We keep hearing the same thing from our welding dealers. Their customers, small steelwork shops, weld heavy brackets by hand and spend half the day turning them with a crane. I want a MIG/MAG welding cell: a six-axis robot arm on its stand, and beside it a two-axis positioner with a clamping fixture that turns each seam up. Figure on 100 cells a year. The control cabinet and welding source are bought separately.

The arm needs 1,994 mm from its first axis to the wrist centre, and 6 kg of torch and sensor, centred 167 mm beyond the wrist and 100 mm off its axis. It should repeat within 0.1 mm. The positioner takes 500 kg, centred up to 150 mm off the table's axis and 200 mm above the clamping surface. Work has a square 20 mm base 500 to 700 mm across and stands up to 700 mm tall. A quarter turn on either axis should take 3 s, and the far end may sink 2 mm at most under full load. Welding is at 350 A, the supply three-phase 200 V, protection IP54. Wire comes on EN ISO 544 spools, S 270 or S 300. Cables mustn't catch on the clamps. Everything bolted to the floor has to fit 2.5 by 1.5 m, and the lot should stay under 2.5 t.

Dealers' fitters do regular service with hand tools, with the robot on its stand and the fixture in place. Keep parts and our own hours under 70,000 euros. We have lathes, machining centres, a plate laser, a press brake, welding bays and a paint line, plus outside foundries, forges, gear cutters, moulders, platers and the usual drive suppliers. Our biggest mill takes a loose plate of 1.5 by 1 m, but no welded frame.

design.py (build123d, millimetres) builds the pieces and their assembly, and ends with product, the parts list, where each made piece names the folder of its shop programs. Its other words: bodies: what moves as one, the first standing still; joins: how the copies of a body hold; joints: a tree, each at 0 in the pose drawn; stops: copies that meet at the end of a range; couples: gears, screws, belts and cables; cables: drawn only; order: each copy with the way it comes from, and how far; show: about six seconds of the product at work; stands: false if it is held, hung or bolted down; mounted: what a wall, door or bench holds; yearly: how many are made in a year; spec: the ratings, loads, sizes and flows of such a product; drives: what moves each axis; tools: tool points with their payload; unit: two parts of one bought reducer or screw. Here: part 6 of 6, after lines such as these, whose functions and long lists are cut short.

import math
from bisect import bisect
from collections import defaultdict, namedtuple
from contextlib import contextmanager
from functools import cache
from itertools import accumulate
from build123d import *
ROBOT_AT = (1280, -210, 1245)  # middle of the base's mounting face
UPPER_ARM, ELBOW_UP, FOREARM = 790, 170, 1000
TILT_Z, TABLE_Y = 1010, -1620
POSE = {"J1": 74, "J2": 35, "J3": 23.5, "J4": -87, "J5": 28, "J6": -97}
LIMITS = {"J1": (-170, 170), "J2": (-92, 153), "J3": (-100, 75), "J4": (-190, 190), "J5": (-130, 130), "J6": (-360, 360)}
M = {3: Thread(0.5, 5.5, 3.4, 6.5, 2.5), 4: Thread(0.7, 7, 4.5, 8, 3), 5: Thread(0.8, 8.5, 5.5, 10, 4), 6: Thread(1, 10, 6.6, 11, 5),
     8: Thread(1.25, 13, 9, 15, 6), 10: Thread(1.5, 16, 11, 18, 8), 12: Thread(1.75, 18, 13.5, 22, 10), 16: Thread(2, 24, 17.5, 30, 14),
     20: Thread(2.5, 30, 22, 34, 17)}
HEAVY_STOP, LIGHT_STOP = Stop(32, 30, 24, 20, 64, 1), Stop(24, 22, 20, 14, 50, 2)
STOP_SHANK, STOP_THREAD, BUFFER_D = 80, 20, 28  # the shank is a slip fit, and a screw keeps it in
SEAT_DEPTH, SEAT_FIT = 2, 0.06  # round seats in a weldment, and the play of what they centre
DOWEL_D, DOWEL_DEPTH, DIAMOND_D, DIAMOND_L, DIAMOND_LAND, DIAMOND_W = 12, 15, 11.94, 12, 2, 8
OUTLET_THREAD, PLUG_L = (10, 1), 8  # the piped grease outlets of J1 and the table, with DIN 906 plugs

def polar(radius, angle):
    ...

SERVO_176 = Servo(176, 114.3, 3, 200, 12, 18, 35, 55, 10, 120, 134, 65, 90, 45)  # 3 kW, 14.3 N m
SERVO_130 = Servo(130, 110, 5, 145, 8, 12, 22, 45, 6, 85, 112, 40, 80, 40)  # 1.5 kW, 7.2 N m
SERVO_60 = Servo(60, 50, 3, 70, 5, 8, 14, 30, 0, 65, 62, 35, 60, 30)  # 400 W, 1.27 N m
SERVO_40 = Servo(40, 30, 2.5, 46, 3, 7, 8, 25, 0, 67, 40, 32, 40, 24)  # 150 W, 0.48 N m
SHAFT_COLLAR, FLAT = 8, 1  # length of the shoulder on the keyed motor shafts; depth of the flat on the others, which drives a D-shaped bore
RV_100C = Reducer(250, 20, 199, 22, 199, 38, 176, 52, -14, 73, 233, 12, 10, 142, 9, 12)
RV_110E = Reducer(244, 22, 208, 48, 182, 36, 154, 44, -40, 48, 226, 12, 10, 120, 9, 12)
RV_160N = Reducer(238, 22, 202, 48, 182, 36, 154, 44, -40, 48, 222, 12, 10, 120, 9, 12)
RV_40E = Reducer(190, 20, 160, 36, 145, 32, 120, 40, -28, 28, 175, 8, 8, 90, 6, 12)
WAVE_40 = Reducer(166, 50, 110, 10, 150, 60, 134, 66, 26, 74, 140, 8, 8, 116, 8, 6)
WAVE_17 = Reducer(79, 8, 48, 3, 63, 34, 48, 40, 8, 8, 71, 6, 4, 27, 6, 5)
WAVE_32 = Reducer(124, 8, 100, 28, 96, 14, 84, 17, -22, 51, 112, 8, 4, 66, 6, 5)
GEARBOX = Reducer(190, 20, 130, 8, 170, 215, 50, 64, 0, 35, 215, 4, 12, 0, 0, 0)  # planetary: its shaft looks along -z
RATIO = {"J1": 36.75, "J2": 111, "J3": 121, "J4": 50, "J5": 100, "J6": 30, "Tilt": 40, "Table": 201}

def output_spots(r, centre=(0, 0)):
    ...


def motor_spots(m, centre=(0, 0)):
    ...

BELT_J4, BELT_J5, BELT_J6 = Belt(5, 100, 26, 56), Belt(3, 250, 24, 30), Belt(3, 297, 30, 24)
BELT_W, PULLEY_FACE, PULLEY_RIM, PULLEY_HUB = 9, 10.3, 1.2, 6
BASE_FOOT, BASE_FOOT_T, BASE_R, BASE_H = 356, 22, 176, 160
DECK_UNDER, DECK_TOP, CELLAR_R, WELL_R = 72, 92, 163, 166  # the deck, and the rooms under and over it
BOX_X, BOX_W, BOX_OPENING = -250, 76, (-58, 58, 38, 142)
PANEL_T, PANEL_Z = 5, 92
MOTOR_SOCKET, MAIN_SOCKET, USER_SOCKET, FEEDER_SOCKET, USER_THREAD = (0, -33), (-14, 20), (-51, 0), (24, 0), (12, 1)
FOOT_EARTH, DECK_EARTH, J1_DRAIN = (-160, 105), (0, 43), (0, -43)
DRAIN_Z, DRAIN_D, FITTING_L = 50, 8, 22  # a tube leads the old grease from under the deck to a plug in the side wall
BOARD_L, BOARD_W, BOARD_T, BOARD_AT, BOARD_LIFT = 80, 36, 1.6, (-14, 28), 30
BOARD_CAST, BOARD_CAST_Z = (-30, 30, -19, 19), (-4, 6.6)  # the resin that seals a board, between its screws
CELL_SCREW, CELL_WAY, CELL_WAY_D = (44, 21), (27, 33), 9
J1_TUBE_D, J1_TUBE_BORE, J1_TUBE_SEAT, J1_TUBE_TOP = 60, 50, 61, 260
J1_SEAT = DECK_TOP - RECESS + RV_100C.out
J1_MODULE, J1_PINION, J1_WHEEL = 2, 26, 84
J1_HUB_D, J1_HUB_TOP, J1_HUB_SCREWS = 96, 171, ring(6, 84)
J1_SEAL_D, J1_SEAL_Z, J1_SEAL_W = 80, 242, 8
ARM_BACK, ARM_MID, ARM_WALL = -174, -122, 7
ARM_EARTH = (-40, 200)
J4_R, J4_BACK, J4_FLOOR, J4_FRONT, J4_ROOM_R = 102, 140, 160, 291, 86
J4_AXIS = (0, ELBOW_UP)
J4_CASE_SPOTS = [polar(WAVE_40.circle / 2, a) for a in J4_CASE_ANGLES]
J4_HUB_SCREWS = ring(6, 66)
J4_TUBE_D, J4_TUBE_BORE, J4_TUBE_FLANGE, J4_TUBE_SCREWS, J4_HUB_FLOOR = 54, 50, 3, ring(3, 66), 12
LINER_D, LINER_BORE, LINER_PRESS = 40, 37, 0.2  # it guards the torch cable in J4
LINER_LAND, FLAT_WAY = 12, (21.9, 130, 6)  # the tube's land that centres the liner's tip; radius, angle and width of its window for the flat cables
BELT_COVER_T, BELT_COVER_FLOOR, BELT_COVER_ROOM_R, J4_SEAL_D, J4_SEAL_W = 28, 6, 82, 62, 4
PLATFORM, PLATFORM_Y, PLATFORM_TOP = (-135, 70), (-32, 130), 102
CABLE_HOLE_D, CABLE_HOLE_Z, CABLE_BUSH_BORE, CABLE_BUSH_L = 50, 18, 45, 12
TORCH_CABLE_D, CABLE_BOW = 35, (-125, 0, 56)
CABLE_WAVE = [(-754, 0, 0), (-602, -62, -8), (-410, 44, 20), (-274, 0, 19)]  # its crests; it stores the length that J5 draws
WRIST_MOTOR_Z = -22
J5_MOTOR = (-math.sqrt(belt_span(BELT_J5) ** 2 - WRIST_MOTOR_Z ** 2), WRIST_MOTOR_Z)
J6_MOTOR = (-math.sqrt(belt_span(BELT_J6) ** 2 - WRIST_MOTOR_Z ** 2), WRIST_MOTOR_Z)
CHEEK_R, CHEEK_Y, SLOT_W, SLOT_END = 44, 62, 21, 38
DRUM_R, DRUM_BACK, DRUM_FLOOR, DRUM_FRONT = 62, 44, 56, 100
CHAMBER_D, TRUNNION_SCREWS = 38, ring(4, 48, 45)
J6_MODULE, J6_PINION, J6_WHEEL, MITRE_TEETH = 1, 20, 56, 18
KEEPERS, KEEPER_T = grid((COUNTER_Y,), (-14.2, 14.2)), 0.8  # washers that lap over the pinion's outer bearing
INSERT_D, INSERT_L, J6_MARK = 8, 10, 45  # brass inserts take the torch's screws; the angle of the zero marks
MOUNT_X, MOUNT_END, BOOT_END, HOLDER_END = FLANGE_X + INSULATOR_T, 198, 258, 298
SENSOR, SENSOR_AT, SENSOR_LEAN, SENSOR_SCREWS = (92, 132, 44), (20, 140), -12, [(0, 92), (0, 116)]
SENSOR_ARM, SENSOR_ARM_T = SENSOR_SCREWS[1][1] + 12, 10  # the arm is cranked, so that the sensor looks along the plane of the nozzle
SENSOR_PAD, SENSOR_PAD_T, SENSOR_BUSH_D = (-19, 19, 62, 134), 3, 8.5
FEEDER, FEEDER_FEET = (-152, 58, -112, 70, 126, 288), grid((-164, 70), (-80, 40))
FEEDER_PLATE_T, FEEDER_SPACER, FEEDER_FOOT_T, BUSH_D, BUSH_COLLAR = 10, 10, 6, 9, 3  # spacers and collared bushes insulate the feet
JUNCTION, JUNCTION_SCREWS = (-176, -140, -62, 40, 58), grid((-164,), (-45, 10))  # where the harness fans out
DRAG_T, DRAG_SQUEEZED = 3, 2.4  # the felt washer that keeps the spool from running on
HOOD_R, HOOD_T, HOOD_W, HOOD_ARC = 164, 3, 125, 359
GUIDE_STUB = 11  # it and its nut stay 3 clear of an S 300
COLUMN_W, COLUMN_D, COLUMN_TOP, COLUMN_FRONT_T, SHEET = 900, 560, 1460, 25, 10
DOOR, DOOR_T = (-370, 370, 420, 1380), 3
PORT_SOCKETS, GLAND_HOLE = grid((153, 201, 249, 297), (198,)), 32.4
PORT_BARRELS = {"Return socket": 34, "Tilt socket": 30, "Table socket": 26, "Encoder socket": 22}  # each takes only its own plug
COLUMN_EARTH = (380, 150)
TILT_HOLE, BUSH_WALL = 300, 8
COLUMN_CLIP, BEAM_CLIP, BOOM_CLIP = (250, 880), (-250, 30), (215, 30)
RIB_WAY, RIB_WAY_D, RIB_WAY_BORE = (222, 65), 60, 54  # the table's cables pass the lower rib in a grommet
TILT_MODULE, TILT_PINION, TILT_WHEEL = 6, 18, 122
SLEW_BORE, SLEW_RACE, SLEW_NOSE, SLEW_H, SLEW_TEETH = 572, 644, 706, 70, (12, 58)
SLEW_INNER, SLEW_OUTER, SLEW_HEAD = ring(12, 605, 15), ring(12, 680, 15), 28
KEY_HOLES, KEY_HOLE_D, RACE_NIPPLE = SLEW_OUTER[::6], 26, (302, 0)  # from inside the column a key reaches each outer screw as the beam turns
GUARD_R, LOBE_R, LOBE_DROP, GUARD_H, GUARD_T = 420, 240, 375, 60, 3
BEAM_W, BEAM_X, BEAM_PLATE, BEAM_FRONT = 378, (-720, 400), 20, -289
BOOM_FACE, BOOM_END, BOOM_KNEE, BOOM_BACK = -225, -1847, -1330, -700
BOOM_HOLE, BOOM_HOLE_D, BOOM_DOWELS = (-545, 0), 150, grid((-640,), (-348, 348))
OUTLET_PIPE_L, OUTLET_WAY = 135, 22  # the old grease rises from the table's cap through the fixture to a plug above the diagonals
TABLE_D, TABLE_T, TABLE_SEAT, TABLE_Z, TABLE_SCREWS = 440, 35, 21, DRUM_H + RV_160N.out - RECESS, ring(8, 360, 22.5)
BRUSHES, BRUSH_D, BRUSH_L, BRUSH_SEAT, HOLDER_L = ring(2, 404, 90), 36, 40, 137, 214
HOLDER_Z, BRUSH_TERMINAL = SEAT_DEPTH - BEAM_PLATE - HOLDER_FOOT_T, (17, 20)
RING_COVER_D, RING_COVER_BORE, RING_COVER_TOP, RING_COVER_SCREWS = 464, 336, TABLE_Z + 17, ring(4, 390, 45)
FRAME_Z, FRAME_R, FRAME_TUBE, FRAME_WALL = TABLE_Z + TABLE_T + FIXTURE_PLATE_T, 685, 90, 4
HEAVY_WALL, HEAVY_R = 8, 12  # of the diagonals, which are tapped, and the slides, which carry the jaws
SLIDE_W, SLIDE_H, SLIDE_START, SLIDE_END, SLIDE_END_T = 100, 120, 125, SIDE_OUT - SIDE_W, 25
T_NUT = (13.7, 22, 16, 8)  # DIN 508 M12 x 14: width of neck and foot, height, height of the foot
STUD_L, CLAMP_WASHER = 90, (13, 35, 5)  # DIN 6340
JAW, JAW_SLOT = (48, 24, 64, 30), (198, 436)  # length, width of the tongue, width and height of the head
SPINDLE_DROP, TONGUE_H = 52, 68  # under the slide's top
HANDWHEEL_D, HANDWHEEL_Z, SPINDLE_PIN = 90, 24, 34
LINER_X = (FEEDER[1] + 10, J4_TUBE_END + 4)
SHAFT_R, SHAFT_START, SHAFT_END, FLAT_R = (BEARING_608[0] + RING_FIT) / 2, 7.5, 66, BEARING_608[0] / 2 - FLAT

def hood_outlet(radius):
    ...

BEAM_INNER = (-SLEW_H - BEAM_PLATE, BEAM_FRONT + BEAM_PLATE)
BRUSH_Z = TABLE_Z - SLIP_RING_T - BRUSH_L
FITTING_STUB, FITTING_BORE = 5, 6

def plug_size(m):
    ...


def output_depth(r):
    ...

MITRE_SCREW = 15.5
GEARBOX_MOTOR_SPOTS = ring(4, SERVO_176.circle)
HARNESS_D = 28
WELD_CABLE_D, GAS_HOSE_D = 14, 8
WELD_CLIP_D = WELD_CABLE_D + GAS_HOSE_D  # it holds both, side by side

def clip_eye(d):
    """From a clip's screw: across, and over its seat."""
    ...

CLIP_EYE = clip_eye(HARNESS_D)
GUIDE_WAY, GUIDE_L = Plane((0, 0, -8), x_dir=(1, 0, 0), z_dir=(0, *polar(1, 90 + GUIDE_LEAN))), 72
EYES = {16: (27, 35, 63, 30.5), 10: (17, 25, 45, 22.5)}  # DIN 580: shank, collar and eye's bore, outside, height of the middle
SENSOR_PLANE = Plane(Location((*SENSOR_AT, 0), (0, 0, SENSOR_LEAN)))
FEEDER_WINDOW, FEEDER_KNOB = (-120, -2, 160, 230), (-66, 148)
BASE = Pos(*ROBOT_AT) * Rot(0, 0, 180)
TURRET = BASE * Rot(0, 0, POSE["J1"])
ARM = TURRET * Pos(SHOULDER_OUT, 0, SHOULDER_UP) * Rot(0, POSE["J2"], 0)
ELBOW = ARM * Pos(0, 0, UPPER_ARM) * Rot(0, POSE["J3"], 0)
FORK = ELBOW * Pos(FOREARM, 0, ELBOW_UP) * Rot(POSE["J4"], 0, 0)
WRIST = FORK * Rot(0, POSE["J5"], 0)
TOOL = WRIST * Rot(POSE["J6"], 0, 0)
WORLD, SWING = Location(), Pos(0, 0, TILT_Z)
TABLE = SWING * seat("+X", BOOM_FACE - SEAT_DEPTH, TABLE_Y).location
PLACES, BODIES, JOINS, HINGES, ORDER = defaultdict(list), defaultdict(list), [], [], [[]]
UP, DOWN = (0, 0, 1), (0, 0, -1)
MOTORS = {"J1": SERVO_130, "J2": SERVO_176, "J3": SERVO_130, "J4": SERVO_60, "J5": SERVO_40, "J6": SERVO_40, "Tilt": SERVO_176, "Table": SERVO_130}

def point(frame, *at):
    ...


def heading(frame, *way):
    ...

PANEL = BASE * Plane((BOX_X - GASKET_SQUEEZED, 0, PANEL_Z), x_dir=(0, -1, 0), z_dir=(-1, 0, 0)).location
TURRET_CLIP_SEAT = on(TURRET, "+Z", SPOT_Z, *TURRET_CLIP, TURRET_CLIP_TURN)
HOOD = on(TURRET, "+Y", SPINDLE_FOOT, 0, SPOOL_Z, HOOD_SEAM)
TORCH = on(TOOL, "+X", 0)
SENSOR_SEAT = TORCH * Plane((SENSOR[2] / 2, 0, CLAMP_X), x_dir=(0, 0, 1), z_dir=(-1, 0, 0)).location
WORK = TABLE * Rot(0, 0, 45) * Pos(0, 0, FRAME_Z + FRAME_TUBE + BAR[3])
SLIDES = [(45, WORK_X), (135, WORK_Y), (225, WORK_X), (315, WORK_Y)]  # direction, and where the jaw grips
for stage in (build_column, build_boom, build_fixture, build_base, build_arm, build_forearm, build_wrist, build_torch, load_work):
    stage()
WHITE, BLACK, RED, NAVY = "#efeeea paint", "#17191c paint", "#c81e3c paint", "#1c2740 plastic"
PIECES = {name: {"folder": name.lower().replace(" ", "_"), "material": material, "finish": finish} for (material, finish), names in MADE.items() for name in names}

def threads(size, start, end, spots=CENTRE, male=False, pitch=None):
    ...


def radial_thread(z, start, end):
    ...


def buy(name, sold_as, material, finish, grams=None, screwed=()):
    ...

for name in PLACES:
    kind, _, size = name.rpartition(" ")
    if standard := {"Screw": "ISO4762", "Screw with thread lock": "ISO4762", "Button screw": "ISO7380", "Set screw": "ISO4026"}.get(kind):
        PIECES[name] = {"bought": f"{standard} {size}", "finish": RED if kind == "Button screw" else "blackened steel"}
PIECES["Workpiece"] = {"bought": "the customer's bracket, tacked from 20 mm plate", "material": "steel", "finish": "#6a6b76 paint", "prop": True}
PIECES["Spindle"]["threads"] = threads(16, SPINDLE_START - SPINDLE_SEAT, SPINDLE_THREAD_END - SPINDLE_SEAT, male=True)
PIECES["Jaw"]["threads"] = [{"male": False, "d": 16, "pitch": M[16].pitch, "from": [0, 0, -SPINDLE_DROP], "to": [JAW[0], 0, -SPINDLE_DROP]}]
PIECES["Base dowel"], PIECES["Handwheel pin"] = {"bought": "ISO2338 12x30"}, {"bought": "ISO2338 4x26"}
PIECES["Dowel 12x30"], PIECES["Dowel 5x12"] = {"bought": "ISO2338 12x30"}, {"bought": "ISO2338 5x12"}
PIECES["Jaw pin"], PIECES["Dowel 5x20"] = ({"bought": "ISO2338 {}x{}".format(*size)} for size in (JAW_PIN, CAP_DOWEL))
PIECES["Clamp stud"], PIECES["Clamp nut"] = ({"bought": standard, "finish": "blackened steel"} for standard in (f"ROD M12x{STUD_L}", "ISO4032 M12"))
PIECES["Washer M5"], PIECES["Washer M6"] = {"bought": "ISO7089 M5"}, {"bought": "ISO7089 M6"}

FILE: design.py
SERVOS = {SERVO_176: ("3 kW 14.3 N m, 4000 rpm at most", 15500), SERVO_130: ("1.5 kW 7.2 N m, 4000 rpm at most", 7500),
          SERVO_60: ("400 W 1.27 N m, 6000 rpm at most", 1600), SERVO_40: ("150 W 0.48 N m, 6000 rpm at most", 750)}
for axis, m in MOTORS.items():
    rating, grams = SERVOS[m]
    sold_as = f"AC servo motor 200 V {rating}, {m.flange} mm {'flange' if m.key else 'tapped flange'}, 24 V brake, absolute encoder ({axis})"
    buy(f"{axis} motor stator", sold_as, "steel", BLACK if m.key else "aluminium", 0.55 * grams, [] if m.key else threads(m.screw, 0, -m.plate, motor_spots(m)))
    buy(f"{axis} motor rotor", sold_as, "steel", "steel", 0.22 * grams, threads(6, m.shaft_l, m.shaft_l - 16) if m.key else [])
    buy(f"{axis} motor brake", sold_as, "steel", BLACK, 0.18 * grams)
    buy(f"{axis} motor encoder", sold_as, "aluminium", BLACK, 0.05 * grams)
    if m.key:
        buy(f"{axis} motor O-ring", sold_as, "rubber NBR", "black rubber")

REDUCERS = {"J1": (RV_100C, "hollow cycloidal reducer size 100C", 19500), "J2": (RV_110E, "cycloidal reducer size 110E", 17400),
            "J3": (RV_40E, "cycloidal reducer size 40E", 9300), "J4": (WAVE_40, "large-bore flat strain wave reducer size 40, bore 56, with crossed roller bearing", 5400),
            "J5": (WAVE_17, "high-torque strain wave reducer size 17 with input shaft and crossed roller bearing", 650),
            "J6": (WAVE_32, "large-bore flat strain wave reducer size 32, bore 44, with crossed roller bearing", 2400),
            "Table": (RV_160N, "cycloidal reducer size 160N, main bearing for 4000 N m", 22100)}
INPUT_THREADS = {"J1": threads(6, J1_SEAT - J1_HUB_TOP, J1_SEAT - J1_HUB_TOP + 9, J1_HUB_SCREWS), "J4": threads(3, J4_BACK - J4_FLOOR, J4_BACK - J4_FLOOR + 8, J4_HUB_SCREWS)}
for axis, (r, kind, grams) in REDUCERS.items():
    sold_as = f"{kind}, {RATIO[axis]}:1"
    buy(f"{axis} reducer case", sold_as, "steel", "blackened steel", (0.38 if r is RV_100C else 0.5) * grams, threads(r.screw, 0, 16, J4_CASE_SPOTS) if r is WAVE_40 else [])
    buy(f"{axis} reducer output", sold_as, "steel", "steel", (0.58 if r is RV_100C else 0.47) * grams, threads(r.out_screw, r.out, r.out - output_depth(r), output_spots(r)))
    buy(f"{axis} reducer input", sold_as, "steel", "steel", 0.03 * grams, INPUT_THREADS.get(axis, []))
    if f"{axis} reducer O-ring" in PLACES:
        buy(f"{axis} reducer O-ring", sold_as, "rubber NBR", "black rubber")
        buy(f"{axis} reducer face ring", sold_as, "rubber NBR", "black rubber")

sold_as = f"planetary gearbox size 180, {RATIO['Tilt']}:1, 650 N m, backlash 1 arcmin"
buy("Tilt gearbox case", sold_as, "steel", BLACK, 16000, threads(12, GEARBOX.nose, GEARBOX.nose - 25, GEARBOX_MOTOR_SPOTS))
buy("Tilt gearbox output", sold_as, "steel", "steel", 9000, threads(12, -GEARBOX.out, 28 - GEARBOX.out))
buy("Tilt gearbox input", sold_as, "steel", "steel", 1500)
sold_as = f"four-point slewing ring bearing, race {SLEW_RACE}, preloaded, outer teeth induction-hardened to 55 HRC and ground, m{TILT_MODULE} z{TILT_WHEEL}"
buy("Slewing ring inner", sold_as, "steel", "steel", 26000, threads(12, -SEAT_DEPTH, 24 - SEAT_DEPTH, SLEW_INNER))
buy("Slewing ring outer", sold_as, "steel", RED, 26000)
for side, share in (("inner", 0.45), ("outer", 0.55)):
    PIECES[f"Bearing 608 {side} ring"] = {"bought": "BEARING 608"}
    buy(f"J1 bearing {side} ring", "deep groove ball bearing 61814", "steel", "steel", 140 * share)
    buy(f"J4 bearing {side} ring", "thin section bearing 150 x 176 x 13, four-point, sealed", "steel", "steel", 560 * share)
    buy(f"J5 bearing {side} ring", "deep groove ball bearing 61812-2RS", "steel", "steel", 104 * share)
for axis, belt in (("J4", BELT_J4), ("J5", BELT_J5), ("J6", BELT_J6)):
    buy(f"{axis} belt", f"timing belt HTD {belt.pitch * belt.teeth}-{belt.pitch}M-{BELT_W}", "rubber", "black rubber")
for name, belt, teeth, bore in (("J4 motor pulley", BELT_J4, BELT_J4.motor, 14), ("Wrist pulley", BELT_J5, BELT_J5.driven, 8), ("Small wrist pulley", BELT_J5, BELT_J5.motor, 8)):
    buy(name, f"timing pulley HTD {belt.pitch}M, {teeth} teeth, D-shaped bore {bore}", "steel", "zinc steel",
        screwed=radial_thread(PULLEY_HUB / 2, bore / 2 - FLAT, bore / 2 + 4.5))
buy("Mitre gear", f"mitre bevel gear m{J6_MODULE} z{MITRE_TEETH}, hardened, D-shaped bore 8", "steel", "blackened steel", screwed=radial_thread(MITRE_SCREW, FLAT_R, 7.5))
buy("J1 seal", f"shaft seal {J1_TUBE_D} x {J1_SEAL_D} x {J1_SEAL_W}, NBR", "rubber NBR", "black rubber")
buy("J4 seal", f"shaft seal {J4_TUBE_D} x {J4_SEAL_D} x {J4_SEAL_W}, NBR", "rubber NBR", "black rubber")
for name, stop in (("Stop buffer", HEAVY_STOP), ("Elbow stop buffer", LIGHT_STOP)):
    buy(name, f"rubber buffer sleeve {stop.tip_d} x {BUFFER_D} x {stop.buffer}, 90 Shore A", "rubber NBR", "black rubber")
for name, grams in (("Column", 380), ("Beam", 370), ("Boom", 1090), ("Drum", 240), ("Pedestal", 240)):
    buy(f"{name} bed", f"steel-filled epoxy chocking resin, 2.2 g/cm3, {grams} g", "epoxy resin", "#3a3c40 plastic", grams)
buy("Diamond pin", f"diamond dowel pin, hardened and ground, shank {DOWEL_D} m6 x {DOWEL_DEPTH}, head {DIAMOND_D} x {DIAMOND_L}", "steel", "steel")
buy("T-nut", "T-slot nut DIN 508 M12 x 14", "steel", "blackened steel", screwed=threads(12, T_NUT[2] - T_NUT[3], -T_NUT[3]))
buy("Clamp washer", "hardened clamping washer DIN 6340, {} x {} x {}".format(*CLAMP_WASHER), "steel", "blackened steel")
size, pitch = OUTLET_THREAD
stub = threads(size, 0, -FITTING_STUB, male=True, pitch=pitch)
buy("Drain elbow", f"push-in elbow M{size} x {pitch} taper, {DRAIN_D} mm tube, swivelling, for grease", "brass", "nickel", screwed=stub)
buy("Drain union", f"straight push-in fitting M{size} x {pitch} taper, {DRAIN_D} mm tube, for grease", "brass", "nickel", screwed=stub)
buy("Outlet pipe", f"lubrication extension M{size} x {pitch}, {OUTLET_PIPE_L} long", "steel", "zinc steel",
    screwed=stub + threads(size, OUTLET_PIPE_L, OUTLET_PIPE_L - PLUG_L - 2, pitch=pitch))
buy("Outlet plug", f"taper screw plug DIN 906 M{size} x {pitch}", "steel", "zinc steel", screwed=threads(size, 0, -PLUG_L, male=True, pitch=pitch))
buy("Battery grommet", f"rubber cable sleeve for a {CELL_WAY_D} hole", "rubber NBR", "black rubber")
buy("Battery board", f"encoder back-up board {BOARD_L} x {BOARD_W}, cast in epoxy resin with its leads", "epoxy resin", "black plastic", 35)
buy("Key plug", f"rubber blanking plug for a {KEY_HOLE_D} hole", "rubber NBR", "black rubber")
buy("Guard seal", f"rubber ring with an axial lip, for a {SLEW_NOSE} collar", "rubber NBR", "black rubber")
buy("Ring cover seal", f"shaft seal {TABLE_D} x {RING_COVER_D - 2 * DOOR_T} x {J1_SEAL_W}, NBR", "rubber NBR", "black rubber")
buy("Sensor bush", f"insulating collared bush for M5, {SENSOR_BUSH_D} x {SENSOR_ARM_T}", "PA6-GF30", "black plastic")
buy("Tilt bush", f"rubber edge guard ring for a {TILT_HOLE} hole", "rubber NBR", "black rubber")
buy("Rib grommet", f"rubber edge guard ring for a {RIB_WAY_D} hole", "rubber NBR", "black rubber")
buy("Boom bush", f"rubber edge guard ring for a {BOOM_HOLE_D} hole", "rubber NBR", "black rubber")
buy("Feeder spacer", f"insulating spacer 6.4 x 20 x {FEEDER_SPACER}", "PA6-GF30", "black plastic")
buy("Feeder bush", f"insulating collared bush for M6, {BUSH_D} x {FEEDER_FOOT_T}", "PA6-GF30", "black plastic")
buy("Thread insert", f"threaded insert M5 in M{INSERT_D} x {INSERT_L}", "brass", "brass", screwed=threads(INSERT_D, 0, INSERT_L, male=True) + threads(5, INSERT_L, 0))
buy("J6 seal", "axial shaft seal 45 x 53 x 2.4, NBR", "rubber NBR", "black rubber")
buy("Sealing cap", f"rubber-clad sealing cap {CHAMBER_D} x 3", "rubber NBR", "black rubber")
buy("Cable bush", f"polyamide slide bush {CABLE_BUSH_BORE} x {CABLE_HOLE_D} x {CABLE_BUSH_L}", "PA6", "white plastic")
buy("Drag washer", f"felt washer 51 x 68 x {DRAG_T}", "felt", "grey felt")
buy("Washer M12", "hardened washer ISO 7092, 13 x 20 x 2", "steel", "blackened steel")
buy("Washer M3", f"large washer ISO 7093, 3.2 x 9 x {KEEPER_T}", "steel", "blackened steel")
buy("Earth stud", "protective earth stud M5 with toothed collar and ring terminal", "brass", "brass", screwed=threads(5, 0, -5, male=True))
buy("Bearing spacer", "spacer sleeve 8.1 x 12 x 21", "steel", "steel")
buy("Guard post", f"hexagon standoff M6 x {GUARD_H}, male and female", "steel", "zinc steel", screwed=threads(6, 0, -8, male=True) + threads(6, GUARD_H, GUARD_H - 12))
buy("End washer M6", "shaft end washer 6.6 x 30 x 3", "steel", "blackened steel")
buy("End washer M12", "shaft end washer 13.5 x 62 x 4", "steel", "blackened steel")

buy("Earth brush", f"copper-graphite earth brush {BRUSH_D} x {BRUSH_L}, 250 A, with a screwed terminal for its lead", "copper", "copper", 250)
buy("Grease nipple", "grease nipple DIN 71412 A M6", "steel", "zinc steel", screwed=threads(6, 0, -6, male=True))
for name, kind in (("User socket", "X-coded, 8 poles"), ("Feeder socket", "L-coded, 5 poles, 16 A")):
    buy(name, f"circular panel socket M12, {kind}", "brass", "nickel", screwed=threads(USER_THREAD[0], 0, -8, male=True, pitch=USER_THREAD[1]))
buy("Main socket", "circular flange socket MIL-DTL-5015 size 28, 37 poles, 13 A, keyed", "aluminium", "#4b5240 paint", 70)
buy("Motor socket", "heavy-duty panel socket size 16 B, 12 poles 40 A for 1.5 to 6 mm2, 20 poles 16 A, and earth, keyed", "aluminium", "grey paint", 260)
for name, kind in zip(PORT_BARRELS, ("welding socket 500 A with a stud for two lugs", "motor socket 4 poles 60 A and 2 poles 10 A", "motor socket 4 poles 30 A and 2 poles 10 A",
                                     "signal socket 17 poles")):
    buy(name, f"{kind}, keyed, for a panel, M32 x 1.5", "PA6", "black plastic", screwed=threads(32, 0, -12, male=True, pitch=1.5))
buy("Standoff", f"hexagon standoff M3 x {BOARD_LIFT}, male and female", "brass", "brass", screwed=threads(3, 0, -5, male=True) + threads(3, BOARD_LIFT, BOARD_LIFT - 6))
buy("Battery", "encoder back-up battery 3.6 V 1.2 Ah, primary, in its holder with two leads", "ABS", "black plastic", 14)
buy("Harness clip", f"cushioned P-clip {HARNESS_D}, M6", "steel", "black rubber")
buy("Weld cable clip", f"cushioned P-clip {WELD_CLIP_D}, M6", "steel", "black rubber")
buy("Gland nut", "lock nut M32 x 1.5", "PA6", "black plastic", screwed=threads(32, 0, 6, pitch=1.5))
for size, (shank, *_) in EYES.items():
    buy(f"Eye bolt M{size}", f"eye bolt DIN 580 M{size}", "steel", RED, screwed=threads(size, 0, -shank, male=True))
buy("Handwheel", f"spoked handwheel {HANDWHEEL_D} with handle, bore 12", "steel", "chrome", 330)
sold_as = "MIG/MAG robot torch 350 A for a hollow wrist, with collision mount, switch and endless rotary coupling"
for name, material, finish, grams in (("Torch mount", "aluminium", "aluminium", 900), ("Torch boot", "PA6", NAVY, 200), ("Torch neck", "brass", "stainless steel", 650),
                                      ("Nozzle", "copper", "nickel", 60), ("Contact tip", "copper", "copper", 20)):
    buy(name, sold_as, material, finish, grams)
sold_as = "laser seam sensor 24 V 5 W with spatter shield"
buy("Seam sensor", sold_as, "aluminium", NAVY, 620, threads(5, 0, 11, SENSOR_SCREWS))
buy("Sensor shield", sold_as, "copper", "stainless steel", 60)
buy("Sensor glass", sold_as, "glass", "clear")
sold_as = "four-roll robot wire feeder 24 V 80 W with gas valve"
buy("Feeder case", sold_as, "steel", NAVY, 4600, [{"male": False, "d": 6, "pitch": 1, "from": [FEEDER_KNOB[0], FEEDER[3] - 2, FEEDER_KNOB[1]], "to": [FEEDER_KNOB[0], FEEDER[3] - 12, FEEDER_KNOB[1]]}])
buy("Feeder door", sold_as, "steel", "#c8454e paint", 500)
buy("Feeder window", sold_as, "PC", "#7a6670 plastic")
buy("Feeder knob", "knurled knob M6 x 12", "PA6", "black plastic", screwed=threads(6, 0, -12, male=True))
buy("Wire guide", "angled wire conduit coupling M32 x 1.5 with ceramic inlet", "PA6", "black plastic", screwed=threads(32, 0, -GUIDE_STUB, male=True, pitch=1.5))
buy("Junction box", "sealed distribution box with keyed plugs for four motors, feeder and sensor", "aluminium", BLACK, 260, threads(4, PLATFORM_TOP, PLATFORM_TOP - 8, JUNCTION_SCREWS))
buy("Tube plug", f"ribbed plug for square tube {FRAME_TUBE} x {HEAVY_WALL}", "HDPE", "black plastic")
buy("Spool", "welding wire G3Si1 1.2 mm on spool S 270", "PS", "#22242a plastic", 450)
buy("Wire coil", "welding wire G3Si1 1.2 mm on spool S 270", "steel", "copper", 12000)

# axis: carrier, link, frame, direction, and rated and peak torque and speed at the joint.
AXES = {"J1": ("frame", "turret", TURRET, UP, 680, 2000, 198), "J2": ("turret", "upper arm", ARM, (0, 1, 0), 1070, 2690, 198),
        "J3": ("upper arm", "elbow", ELBOW, (0, 1, 0), 410, 1020, 169), "J4": ("elbow", "forearm", FORK, (1, 0, 0), 43, 92, 300),
        "J5": ("forearm", "wrist", WRIST, (0, 1, 0), 28, 70, 240), "J6": ("wrist", "tool", TOOL, (1, 0, 0), 12, 25, 520),
        "Tilt": ("frame", "beam", SWING, (0, -1, 0), 3400, 7000, 45), "Table": ("beam", "table", TABLE, UP, 1150, 3450, 42)}
DRAWN_BACK = dict(zip(POSE, (15, -35, -10, 87, 30, 97)))  # the arm leaves the positioner's swing before this moves
RANGES = {axis: {"range": [limit - POSE[axis] for limit in limits]} for axis, limits in LIMITS.items()}
RANGES |= {"Tilt": {"range": [-180, 180], "after": DRAWN_BACK}, "Table": {"after": DRAWN_BACK}}
JAW_TRAVEL = [JAW_SLOT[1] - JAW[0] - grip for _, grip in SLIDES]
for k, travel in enumerate(JAW_TRAVEL, 1):
    next(h for h in HINGES if h["name"] == f"spindle {k}").update(range=[-360 * travel / M[16].pitch, 0], holds_by=[f"Spindle-{k}", f"Jaw-{k}"])


def geared(follows, drive, ratio, first, second):
    return {"follows": follows, "drive": drive, "ratio": ratio, "between": [first, second]}


def belted(axis, drive, first, second):
    return {"follows": f"{axis} rotor", "drive": drive, "between": [first, second], "belt": f"{axis} belt-1"}


def lead(d, *legs, finish="black rubber"):
    """A cable. Each leg is a body, a frame, and points in it; a point's fourth to sixth numbers are its direction, else it follows its neighbours."""
    stops = [(body, Vector(point(frame, *p[:3])), heading(frame, *p[3:]) if p[3:] else None) for body, frame, *points in legs for p in points]
    spots = [stops[0][1], *(at for _, at, _ in stops), stops[-1][1]]
    flow = lambda k: sum(((b - a).normalized() for a, b in zip(spots[k:k + 2], spots[k + 1:k + 3]) if a != b), Vector()).normalized()
    return {"d": d, "finish": finish, "through": [[body, [round(c, 1) for c in at], [round(c, 3) for c in way or flow(k)]] for k, (body, at, way) in enumerate(stops)]}


def plug(axis, encoder=False):
    """The last leg of a motor's cable. A wrist motor's plug looks along it, and goes on before the motor enters its window."""
    m, size = MOTORS[axis], plug_size(MOTORS[axis])
    if encoder:
        at = (m.cap_d / 2 + 26, 0, -m.stator - m.brake - m.cap / 2, -1, 0, 0)
    elif m is SERVO_40:
        at = (m.brake_d / 2 + 0.35 * size, 0, -m.stator - 10 - size, 0, 0, 1)
    else:
        at = (*((m.flange / 2 + size, 0, size / 2 + 4 - m.stator) if m.key else (m.brake_d / 2 + 0.7 * size, 0, -m.stator - 10 - size / 2)), -1, 0, 0)
    return next(body for body, held in BODIES.items() if f"{axis} motor stator-1" in held), PLACES[f"{axis} motor stator"][0], at


def through_j1(pole, x, y, low):
    """From a pole of a socket on the panel, under the deck and up the tube of J1."""
    side, z = -pole[0], PANEL_Z + pole[1]
    return [("frame", BASE, (BOX_X + 11, side, z, 1, 0, -0.25), (-175, side, min(z - 4, 58), 1, 0, -0.3), (x - 65, y + 0.3 * side, low), (x, y, low + 70, 0, 0, 1)),
            ("turret", TURRET, (x, y, J1_TUBE_TOP - 10, 0, 0, 1))]


def through_j4(side):
    """A flat cable from the junction box, between the liner and the tube of J4, and round a loop that lets J4 turn and the motor come out."""
    y, z = polar((LINER_D + J4_TUBE_BORE) / 4, 180 - FLAT_WAY[1] / 4 * side)
    low = -44 - 5 * side
    return [("elbow", ELBOW, (JUNCTION[1], -50 + z / 2, 98.5, 1, 0, 0), (76, -50 + z / 2, 98.5, 1, 0, 0), (96, -50 + z / 2, 122), (86, -42, 158 + z),
             (104, y, ELBOW_UP + z, 1, 0, 0), (LINER_X[1] + 5, y, ELBOW_UP + z, 1, 0, 0)),
            ("forearm", FORK, (-670, 10 * side, low + 6), (-570, 32 * side, low), (-540, 0, low), (-570, -32 * side, low), (-630, -25 * side, low - 4), (-620, 30 * side, low - 6))]


def through_tilt(socket, a, b):
    """From a socket of the column, through three clips, the slewing ring and the beam into the boom; a and b: its place in the bundle."""
    (y, high), (side, out) = PORT_SOCKETS[socket], CLIP_EYE
    x, z = COLUMN_CLIP[0] + side + a, TILT_Z + b
    return [("frame", WORLD, (COLUMN_W / 2 - 9, y, high + b, -1, 0, 0), (330 + a, y, 330 + b), (x + 40, 130 + b, 650), (x, COLUMN_FRONT_T + out + b, COLUMN_CLIP[1], 0, 0, 1),
             (x - 20, 110 + b, z - 10), (90 + a, 170 + a, z), (a, 60, z, 0, -1, 0)),
            ("beam", SWING, (a, -60, b, 0, -1, 0), (a - 70, -135 - a, b), (BEAM_CLIP[0], BEAM_INNER[0] - out - a, b, -1, 0, 0), (-450, -145 - a, b),
             (BOOM_HOLE[0] + a, -280, b, 0, -1, 0), (a - 460, -800, b), (BOOM_FACE - BEAM_PLATE - out + a, TABLE_Y + BOOM_CLIP[0], b, 0, -1, 0))]


def to_floor(d, socket, reach, finish="black rubber"):
    y, z = PORT_SOCKETS[socket]
    return lead(d, ("frame", WORLD, (COLUMN_W / 2 + DOOR_T + 10, y, z, 1, 0, 0), (reach - 170, y + 15, z - 5), (reach, y + 40, 110), (reach + 160, y + 150, d / 2 + 1),
                    (reach + 250, 640, d / 2 + 1)), finish=finish)


def down_pedestal(d, y, *start, finish="black rubber"):
    floor = d / 2 + 1 - ROBOT_AT[2]
    return lead(d, ("frame", BASE, *start, (-235, 1.5 * y, -220), (-190, 2 * y, -480), (-235, 2 * y, -830), (-400, 2 * y, -1130), (-600, 2 * y - 150, floor),
                    (-650, 2 * y - 500, floor)), finish=finish)


def back_up_leads(k, way, *socket):
    """From battery k to its board, by way(side) in the battery's frame, and from there to the encoders' socket."""
    board, cell, top = PLACES["Battery board"][k], PLACES["Battery"][k], BOARD_CAST_Z[1] + 0.4
    return [*(lead(2, ("frame", cell, *way(side)), ("frame", board, (42, side, 14), (28, side, top, 0, 0, -1)), finish=finish)
              for side, finish in ((1.2, "red plastic"), (-1.2, "black plastic"))),
            lead(4, ("frame", board, (-26, 0, top, 0, 0, 1), (-26, 16, 26), (-20, 34, 10)), *socket)]


def beside_board(side):
    return (-9, 12 + side, 9, -1, 0, 0), (-15, 12 + side, 16, 0, 0, 1), (-15, 12 + side, 27, 0, 0, 1)


def through_panel(side):
    u, v = CELL_WAY[0] - CELL_SCREW[0], CELL_WAY[1] - CELL_SCREW[1] - side
    return (-9, v, 11, -1, 0, 0), (u, v, 2, 0, 0, -1), (u, v, -10, 0, 0, -1), (u + 5, v, -35, 0, 0, -1)


def waved(crests):
    """Points and directions along two arcs from each crest to the next."""
    points = []
    for a, b in zip(crests, crests[1:]):
        run, *rise = (v - u for u, v in zip(a, b))
        points += [(*((u + v) / 2 for u, v in zip(a, b)), (run ** 2 - math.hypot(*rise) ** 2) / (2 * run), *rise), (*b, 1, 0, 0)]
    return points


def hanging(d, shift, side):
    """From the welding source up to the upper arm, through its two clips on that side of their eyes, and in a loop to the feeder's back."""
    across_, high = clip_eye(WELD_CLIP_D)
    lower, upper = (("upper arm", clip, (across_ + side * (WELD_CLIP_D - d) / 2, 0, high, 0, -1, 0)) for clip in PLACES["Weld cable clip"])
    return lead(d, ("frame", BASE, (120, -420 + shift, d / 2 + 1 - ROBOT_AT[2]), (340 + shift, -150, d / 2 + 1 - ROBOT_AT[2]), (335 + shift, 150, -1120), (215 + shift, 260, -850),
                    (245 - shift, 260, -400), (292 + shift, 250, 110)),
                ("turret", TURRET, (315 + shift, -250, 330)), lower, ("upper arm", ARM, (38 + shift, -186, 430)), upper,
                ("elbow", ELBOW, (0, -235, 80 + shift), (-190, -250, 175 + shift), (-275, -140 + shift, 195 + shift), (FEEDER[0], -70 + shift, 190 + shift, 1, 0, 0)))


def coiled(shift):
    """Five retractile turns under the forearm, which pay out 600 mm"""
    return [(shift - 480 - 6 * k, 15 + y, -134 + z) for k in range(21) for y, z in [polar(24, 90 + 90 * k)]]


def sensor_plug(v):
    return "tool", SENSOR_SEAT * SENSOR_PLANE.location, (-SENSOR[0] / 2 - 22, v, SENSOR[2] / 2, -1, 0, 0), (-SENSOR[0] / 2 - 85, v, SENSOR[2] / 2)


# The cabinet, left out, takes 3 x 200 V at 8 kVA, with a breaker for each drive and a fuse for each 24 V output.
# Its two-channel stop cuts the torque of all eight drives, drops the brakes and ends the arc.
# - Motors, 200 V from one drive each, rated / peak: J2 and tilt 18 / 54 A on 4 mm2; J1, J3 and table 9 / 27 A on 1.5 mm2; J4 2.8 / 8.5 A and J5, J6 1.5 / 4.5 A
#   on 0.5 mm2. The arm's run through the motor socket: J1 to J3 on its twelve 40 A poles, J2 on two a phase, and J4 to J6 on nine of its 16 A poles.
#   J3 to J6 go on in the harness to the junction box. From there J4, J5 and J6 each have one cable for motor, brake and encoder,
#   those of J5 and J6 flat, through the tube of J4. Tilt and table each have a socket on the column.
# - Brakes, 24 V, 5 A in all from the drives' brake outputs: two cores in each motor's cable; at the motor socket a pole each, and two for their return.
#   They hold when the current is off.
# - Encoders, 5 V and serial data from the drives, through the base's round main socket and the column's encoder socket.
#   Behind each a 3.6 V battery keeps their count through a battery board.
# - Feeder 24 V 4 A with its gas valve, and the torch's collision switch: feeder socket. Seam sensor 24 V 0.2 A with Ethernet: user socket.
#   Both go on through harness and junction box.
# - Weld current, 350 A: source, hanging 50 mm2 cable, feeder, torch cable, tip; back through work, rest bars, fixture and table, whose joint faces are masked
#   from the paint, the copper slip ring, two brushes at 17 A/cm2, two 35 mm2 leads and the return socket. Feeder and torch stand on insulators.
# - Protective earth: 6 mm2 to a stud on the base's foot and one on the column; a lead joins the base to the motor socket's earth, and a core of the harness
#   the upper arm's stud. Each motor's cable has an earth core, which bonds its link.
# - Shielding gas: hanging hose, the feeder's valve, torch cable, nozzle. All are bought, and their passages are not drawn
# - The torch cable turns in the torch's rotary coupling, so that only J4 twists it. It is a 20 mm coaxial cable in a 35 mm sheath. It slides in the
#   forearm's bush, and its wave in the forearm and its bow in the fork hold 80 mm for J5: it bends at R105 or more to 110 degrees each way, and at R85 at 130.
# - The sensor's leads wind on the torch mount as J6 turns, and draw what they need through a loose tie from their coils.
EARTH = "#9fb23a plastic"
TIE_X, TIE = -150, [(-53, 0), (-53, 42), (-58, 57), (-78, 66), (-92, 65), (-109, 56), (-118, 42), (-118, -42), (-108, -57), (-62, -57), (-53, -42), (-53, -2)]  # round the fork's beam
BUNDLE = [(-4, 6), (-4, -6), (7.5, -4), (7, 5)]  # the two return leads, and the table's motor and encoder
HARNESS_START = through_j1((2, -33), 2, -9, 14)
TURRET_EYE = TURRET_CLIP_SEAT * Pos(CLIP_EYE[0], 0, CLIP_EYE[1])
CABLES = [
    down_pedestal(24, -35, (BOX_X - 18, 0, PANEL_Z + MOTOR_SOCKET[1], -1, 0, 0), (BOX_X - 100, -20, -25, 0, 0, -1)),
    down_pedestal(18, 20, (BOX_X - 14, -MAIN_SOCKET[0], PANEL_Z + MAIN_SOCKET[1], -1, 0, 0), (BOX_X - 125, 25, 0, 0, 0, -1)),
    down_pedestal(5, 50, (*FOOT_EARTH, BASE_FOOT_T + 14, 0, 0, 1), (-190, 104, 60), (-225, 100, 10, 0, 0, -1), finish=EARTH),
    lead(5, ("frame", WORLD, (COLUMN_W / 2 + 12, *COLUMN_EARTH, 1, 0, 0), (590, 400, 90), (760, 500, 4), (860, 640, 4)), finish=EARTH),
    lead(5, ("frame", BASE, (*DECK_EARTH, DECK_UNDER - 12, 0, 0, -1), (-30, 48, 38), (-160, 45, 52), (BOX_X + 11, 39, PANEL_Z + MOTOR_SOCKET[1], -1, 0, 0)), finish=EARTH),
    lead(5, ("upper arm", ARM, (ARM_EARTH[0], ARM_BACK - 12, ARM_EARTH[1], 0, -1, 0), (-32, -206, 222), (-8, -196, 262), (-4, -178, 290)), finish=EARTH),
    *back_up_leads(0, beside_board, ("frame", WORLD, (260, 200, 420), (370, PORT_SOCKETS[3][0], 230), (COLUMN_W / 2 - 9, PORT_SOCKETS[3][0], PORT_SOCKETS[3][1] - 8, 1, 0, 0))),
    *back_up_leads(1, through_panel, ("frame", PANEL, (-28, 10, -11, 0, 0, 1))),
    *(lead(5, ("frame", PANEL, (u, v, -3, 0, 0, -1), (0.6 * u, -24, -50)), ("frame", BASE, HARNESS_START[0][4])) for u, v in (USER_SOCKET, FEEDER_SOCKET)),  # into the harness
    lead(10, *through_j1((36, -33), -14, 12, 18), ("turret", TURRET, (-18, 45, 320), (-40, 130, 335), (-85, 160, 325)), plug("J1")),
    lead(7, *through_j1((-24, 5), -18, -2, 14), ("turret", TURRET, (-22, 10, 370), (-40, 85, 410), (-85, 115, 405)), plug("J1", True)),
    lead(12, *through_j1((22, -33), 12, 12, 10), ("turret", TURRET, (12, 35, 335), (2, 100, 395), (20, 140, 410)), plug("J2")),
    lead(7, *through_j1((-16, 4), -1, 20, 30), ("turret", TURRET, (-8, 40, 390), (10, 200, 445), (70, 255, 415)), plug("J2", True)),
    lead(20, *HARNESS_START, ("turret", TURRET, (17, -68, 311, 0.25, -1, 0)), ("turret", TURRET_EYE, (0, 0, 0, 0, 1, 0))),
    lead(HARNESS_D, ("turret", TURRET_EYE, (0, -6, 0, 0, 1, 0)), ("turret", TURRET, (-20, -285, 245, 0.3, -1, -0.2), (50, -380, 275, 1, -0.7, 1), (240, -230, 485, 0.9, 1, 0.6)),
         ("upper arm", ARM, (12, -196, 180, -0.1, 0, 1), (0, -146, 360, 0, 0, 1), (0, -146, 490, 0, 0, 1), (0, -196, 660, 0, 0, 1)),
         ("elbow", ELBOW, (-60, -270, 35), (-270, -285, 105), (-335, -115, 100), (JUNCTION[0], -10, 80, 1, 0, 0))),
    lead(10, ("elbow", ELBOW, (-152, JUNCTION[3], 70, 0, 1, 0), (-140, 125, 20), (-95, 154, -90), (-45, 154, -150)), plug("J3")),
    lead(7, ("elbow", ELBOW, (-166, JUNCTION[3], 70, 0, 1, 0), (-150, 160, 30), (-90, 235, -70), (-35, 235, -110)), plug("J3", True)),
    lead(7, ("elbow", ELBOW, (-158, JUNCTION[3], 88, 0, 1, 0), (-140, 130, 80), (-70, 142, 88), (90, 142, 88), (205, 141, 72)), plug("J4")),
    lead(3, *through_j4(-1), ("forearm", FORK, (-500, -40, -15), (J6_MOTOR[0], -40, 6), (J5_MOTOR[0] - 34, -44, -8), (J5_MOTOR[0] - 24, -30, WRIST_MOTOR_Z)), plug("J5")),
    lead(3, *through_j4(1), ("forearm", FORK, (-500, 36, -26), (J6_MOTOR[0] - 36, 38, WRIST_MOTOR_Z)), plug("J6")),
    lead(7, ("elbow", ELBOW, (JUNCTION[0], 25, 90, -1, 0, 0), (-218, 30, 130), (-195, 38, 200), (FEEDER[0], 40, 210, 1, 0, 0))),
    lead(DRAIN_D, *(("frame", PLACES[name][0], at) for name, at in (("Drain elbow", (0, FITTING_L - 13, DECK_UNDER - DRAIN_Z)), ("Drain union", (0, 0, FITTING_L - 13)))),
         finish="white plastic"),  # polyamide grease tube
    lead(TORCH_CABLE_D, ("elbow", ELBOW, (FEEDER[1] + 30, 0, ELBOW_UP, 1, 0, 0), (FOREARM + CABLE_WAVE[0][0], 0, ELBOW_UP, 1, 0, 0)),
         ("forearm", FORK, *waved([*CABLE_WAVE, CABLE_BOW])),
         ("wrist", WRIST, (SLOT_END, 0, 0, 1, 0, 0), (DRUM_FRONT, 0, 0, 1, 0, 0)), ("tool", TOOL, (MOUNT_X + 30, 0, 0, 1, 0, 0)), finish="#14233c plastic"),
    lead(7, ("turret", HOOD * hood_outlet(HOOD_R).location * GUIDE_WAY.location, (0, 0, 10, 0, 0, 1), (0, 0, GUIDE_L, 0, 0, 1)),
         ("turret", TURRET, (-30, 380, 670), (215, 340, 700)), ("upper arm", ARM, (-20, 300, 490)),
         ("elbow", ELBOW, (100, 275, 20), (-130, 190, 140), (-350, 100, 170), (-310, 8, ELBOW_UP), (FEEDER[0] - 46, *J4_AXIS, 1, 0, 0))),
    hanging(WELD_CABLE_D, 0, 1),
    hanging(GAS_HOSE_D, 14, -1),

    *(lead(7, sensor_plug(v), ("tool", TORCH, (-62, 85 + k, 175), (-72, 10, 178 - k), (-40, -66 - k, 150)),
           ("forearm", FORK, (105 - k, -75, 45), (40, -62 + k, 78), (-61, -58 + k, 85), (TIE_X, -88 + k, 60, -1, -0.2, 0), (-215 - k, -130, 48), (-245 - k, -135, -25), (-330, -85 + k, -75),
            *coiled(k)),
           ("elbow", ELBOW, (250, -125, 190 + k), (100, -130, 160 + k), (-130, -128, 125 + k), (-205, -90 + k, 100), (JUNCTION[0], -52 + k, 92, 1, 0, 0)), finish="#14233c plastic")
      for v, k in ((-22, 0), (2, 8))),
    lead(2, ("forearm", FORK, *((TIE_X, y, z) for y, z in TIE))),
    to_floor(18, 0, 790, "#a8714f plastic"),
    to_floor(18, 1, 770),
    to_floor(14, 2, 750),
    to_floor(10, 3, 730),
    lead(12, ("frame", WORLD, (COLUMN_W / 2 - 9, *PORT_SOCKETS[1], -1, 0, 0), (300, 240, 250), (200, 335, 400)), plug("Tilt")),
    lead(7, ("frame", WORLD, (COLUMN_W / 2 - 9, PORT_SOCKETS[3][0] + 8, PORT_SOCKETS[3][1], -1, 0, 0), (300, 380, 290), (140, 447, 450)), plug("Tilt", True)),
    lead(10, *through_tilt(2, *BUNDLE[2]), plug("Table")),
    lead(7, *through_tilt(3, *BUNDLE[3]), ("beam", TABLE, (140, 18, -85)), plug("Table", True)),
    *(lead(12, *through_tilt(0, *spot), ("beam", TABLE, (125, 0.35 * v, -70), (45, 0.9 * v, -120), (u, v, -50, 0, 0, 1), (u, v, BRUSH_Z - BRUSH_TERMINAL[1], 0, 0, 1)))
      for spot, (u, v) in zip(BUNDLE, BRUSHES)),
]
SEAM = [(0.3, 2.6, -1.3, -2.3, 0.1, 2.9), (-2.2, 3.5, -2.7, -3.2, -1.1, 1.5), (-4.6, 4.4, -4.4, -3.8, -2.4, -0.1), (-6.9, 5.5, -6.3, -4.1, -3.6, -2)]
SHOW = [
    *({"move": dict(zip(POSE, angles)), "seconds": 0.55, "steady": True} for angles in SEAM),
    {"move": dict(zip(POSE, (-5.7, -3, -7.1, 16, -1.4, -23))), "seconds": 0.5},
    {"move": DRAWN_BACK, "seconds": 1.4},
    {"move": {"Tilt": 60, "Table": 180}, "seconds": 2.4},
]

product = {
    "name": "Arc welding robot with L-type positioner",
    "yearly": 100,
    "pieces": PIECES,
    "bodies": dict(BODIES),
    "joins": JOINS,
    "joints": [
        *({"name": axis, "type": "hinge", "on": carrier, "moves": link, "at": point(frame, 0, 0, 0), "axis": heading(frame, *way), **RANGES[axis]}
          for axis, (carrier, link, frame, way, *_) in AXES.items()),
        *HINGES,
        *({"name": f"jaw {k}", "type": "slide", "on": "table", "moves": f"jaw {k}", "at": point(TABLE, *polar(grip, angle), FRAME_Z + SLIDE_H - SPINDLE_DROP),
           "axis": heading(TABLE, *polar(1, angle), 0), "range": [0, JAW_TRAVEL[k - 1]]} for k, (angle, grip) in enumerate(SLIDES, 1)),
    ],
    # With the work in place a jaw runs from it to the slot's end. The hard stops of J1 to J3 lie beyond the controller's ranges.
    "stops": [{"joint": f"jaw {k}", "at": at, "between": [f"Jaw-{k}", stop]} for k, travel in enumerate(JAW_TRAVEL, 1) for at, stop in ((0, "Workpiece-1"), (travel, f"Slide tube-{k}"))],
    "couples": [
        *({**geared(f"{axis} {'input' if f'{axis} input' in BODIES else 'rotor'}", axis, -RATIO[axis], f"{axis} reducer input-1", f"{axis} reducer output-1"), "unit": True}
          for axis in REDUCERS),
        geared("J1 rotor", "J1 input", J1_WHEEL / J1_PINION, "J1 pinion-1", "J1 wheel-1"),
        belted("J4", "J4 input", "J4 motor pulley-1", "J4 pulley-1"),
        belted("J5", "J5 input", "Small wrist pulley-2", "Wrist pulley-1"),
        geared("J6 pinion shaft", "J6 input", -J6_WHEEL / J6_PINION, "Pinion shaft-1", "J6 wheel-1"),
        geared("J6 cross shaft", "J6 pinion shaft", -1, "Mitre gear-2", "Mitre gear-1"),
        belted("J6", "J6 cross shaft", "Wrist pulley-2", "Small wrist pulley-1"),
        geared("tilt pinion", "Tilt", -TILT_WHEEL / TILT_PINION, "Tilt pinion-1", "Slewing ring outer-1"),
        {**geared("Tilt rotor", "tilt pinion", RATIO["Tilt"], "Tilt gearbox input-1", "Tilt gearbox output-1"), "unit": True},
        *(geared(f"jaw {k}", f"spindle {k}", -M[16].pitch / 360, f"Jaw-{k}", f"Spindle-{k}") for k in range(1, len(SLIDES) + 1)),
    ],
    "drives": [{"joint": axis, "by": [f"{axis} motor stator-1", f"{axis} motor rotor-1"], "rated": rated, "peak": peak, "speed": speed, "brake": True,
                **({"with": "J5"} if axis == "J6" else {})} for axis, (*_, rated, peak, speed) in AXES.items()],
    # The rated loads, with their centres as far off the axes as they may lie
    "tools": [{"on": "Tool flange-1", "at": point(TOOL, 167, 100, 0), "payload_kg": 6}, {"on": "Table-1", "at": point(WORK, 150, 0, 200), "payload_kg": 500}],
    "cables": CABLES,
    "order": ORDER[0],
    "show": SHOW,
    "stands": False,
    "mounted": ["Pedestal foot-1", "Bed plate-1"],
    "spec": {"grams": 2100000, "volts": 200, "ip": 54},
}
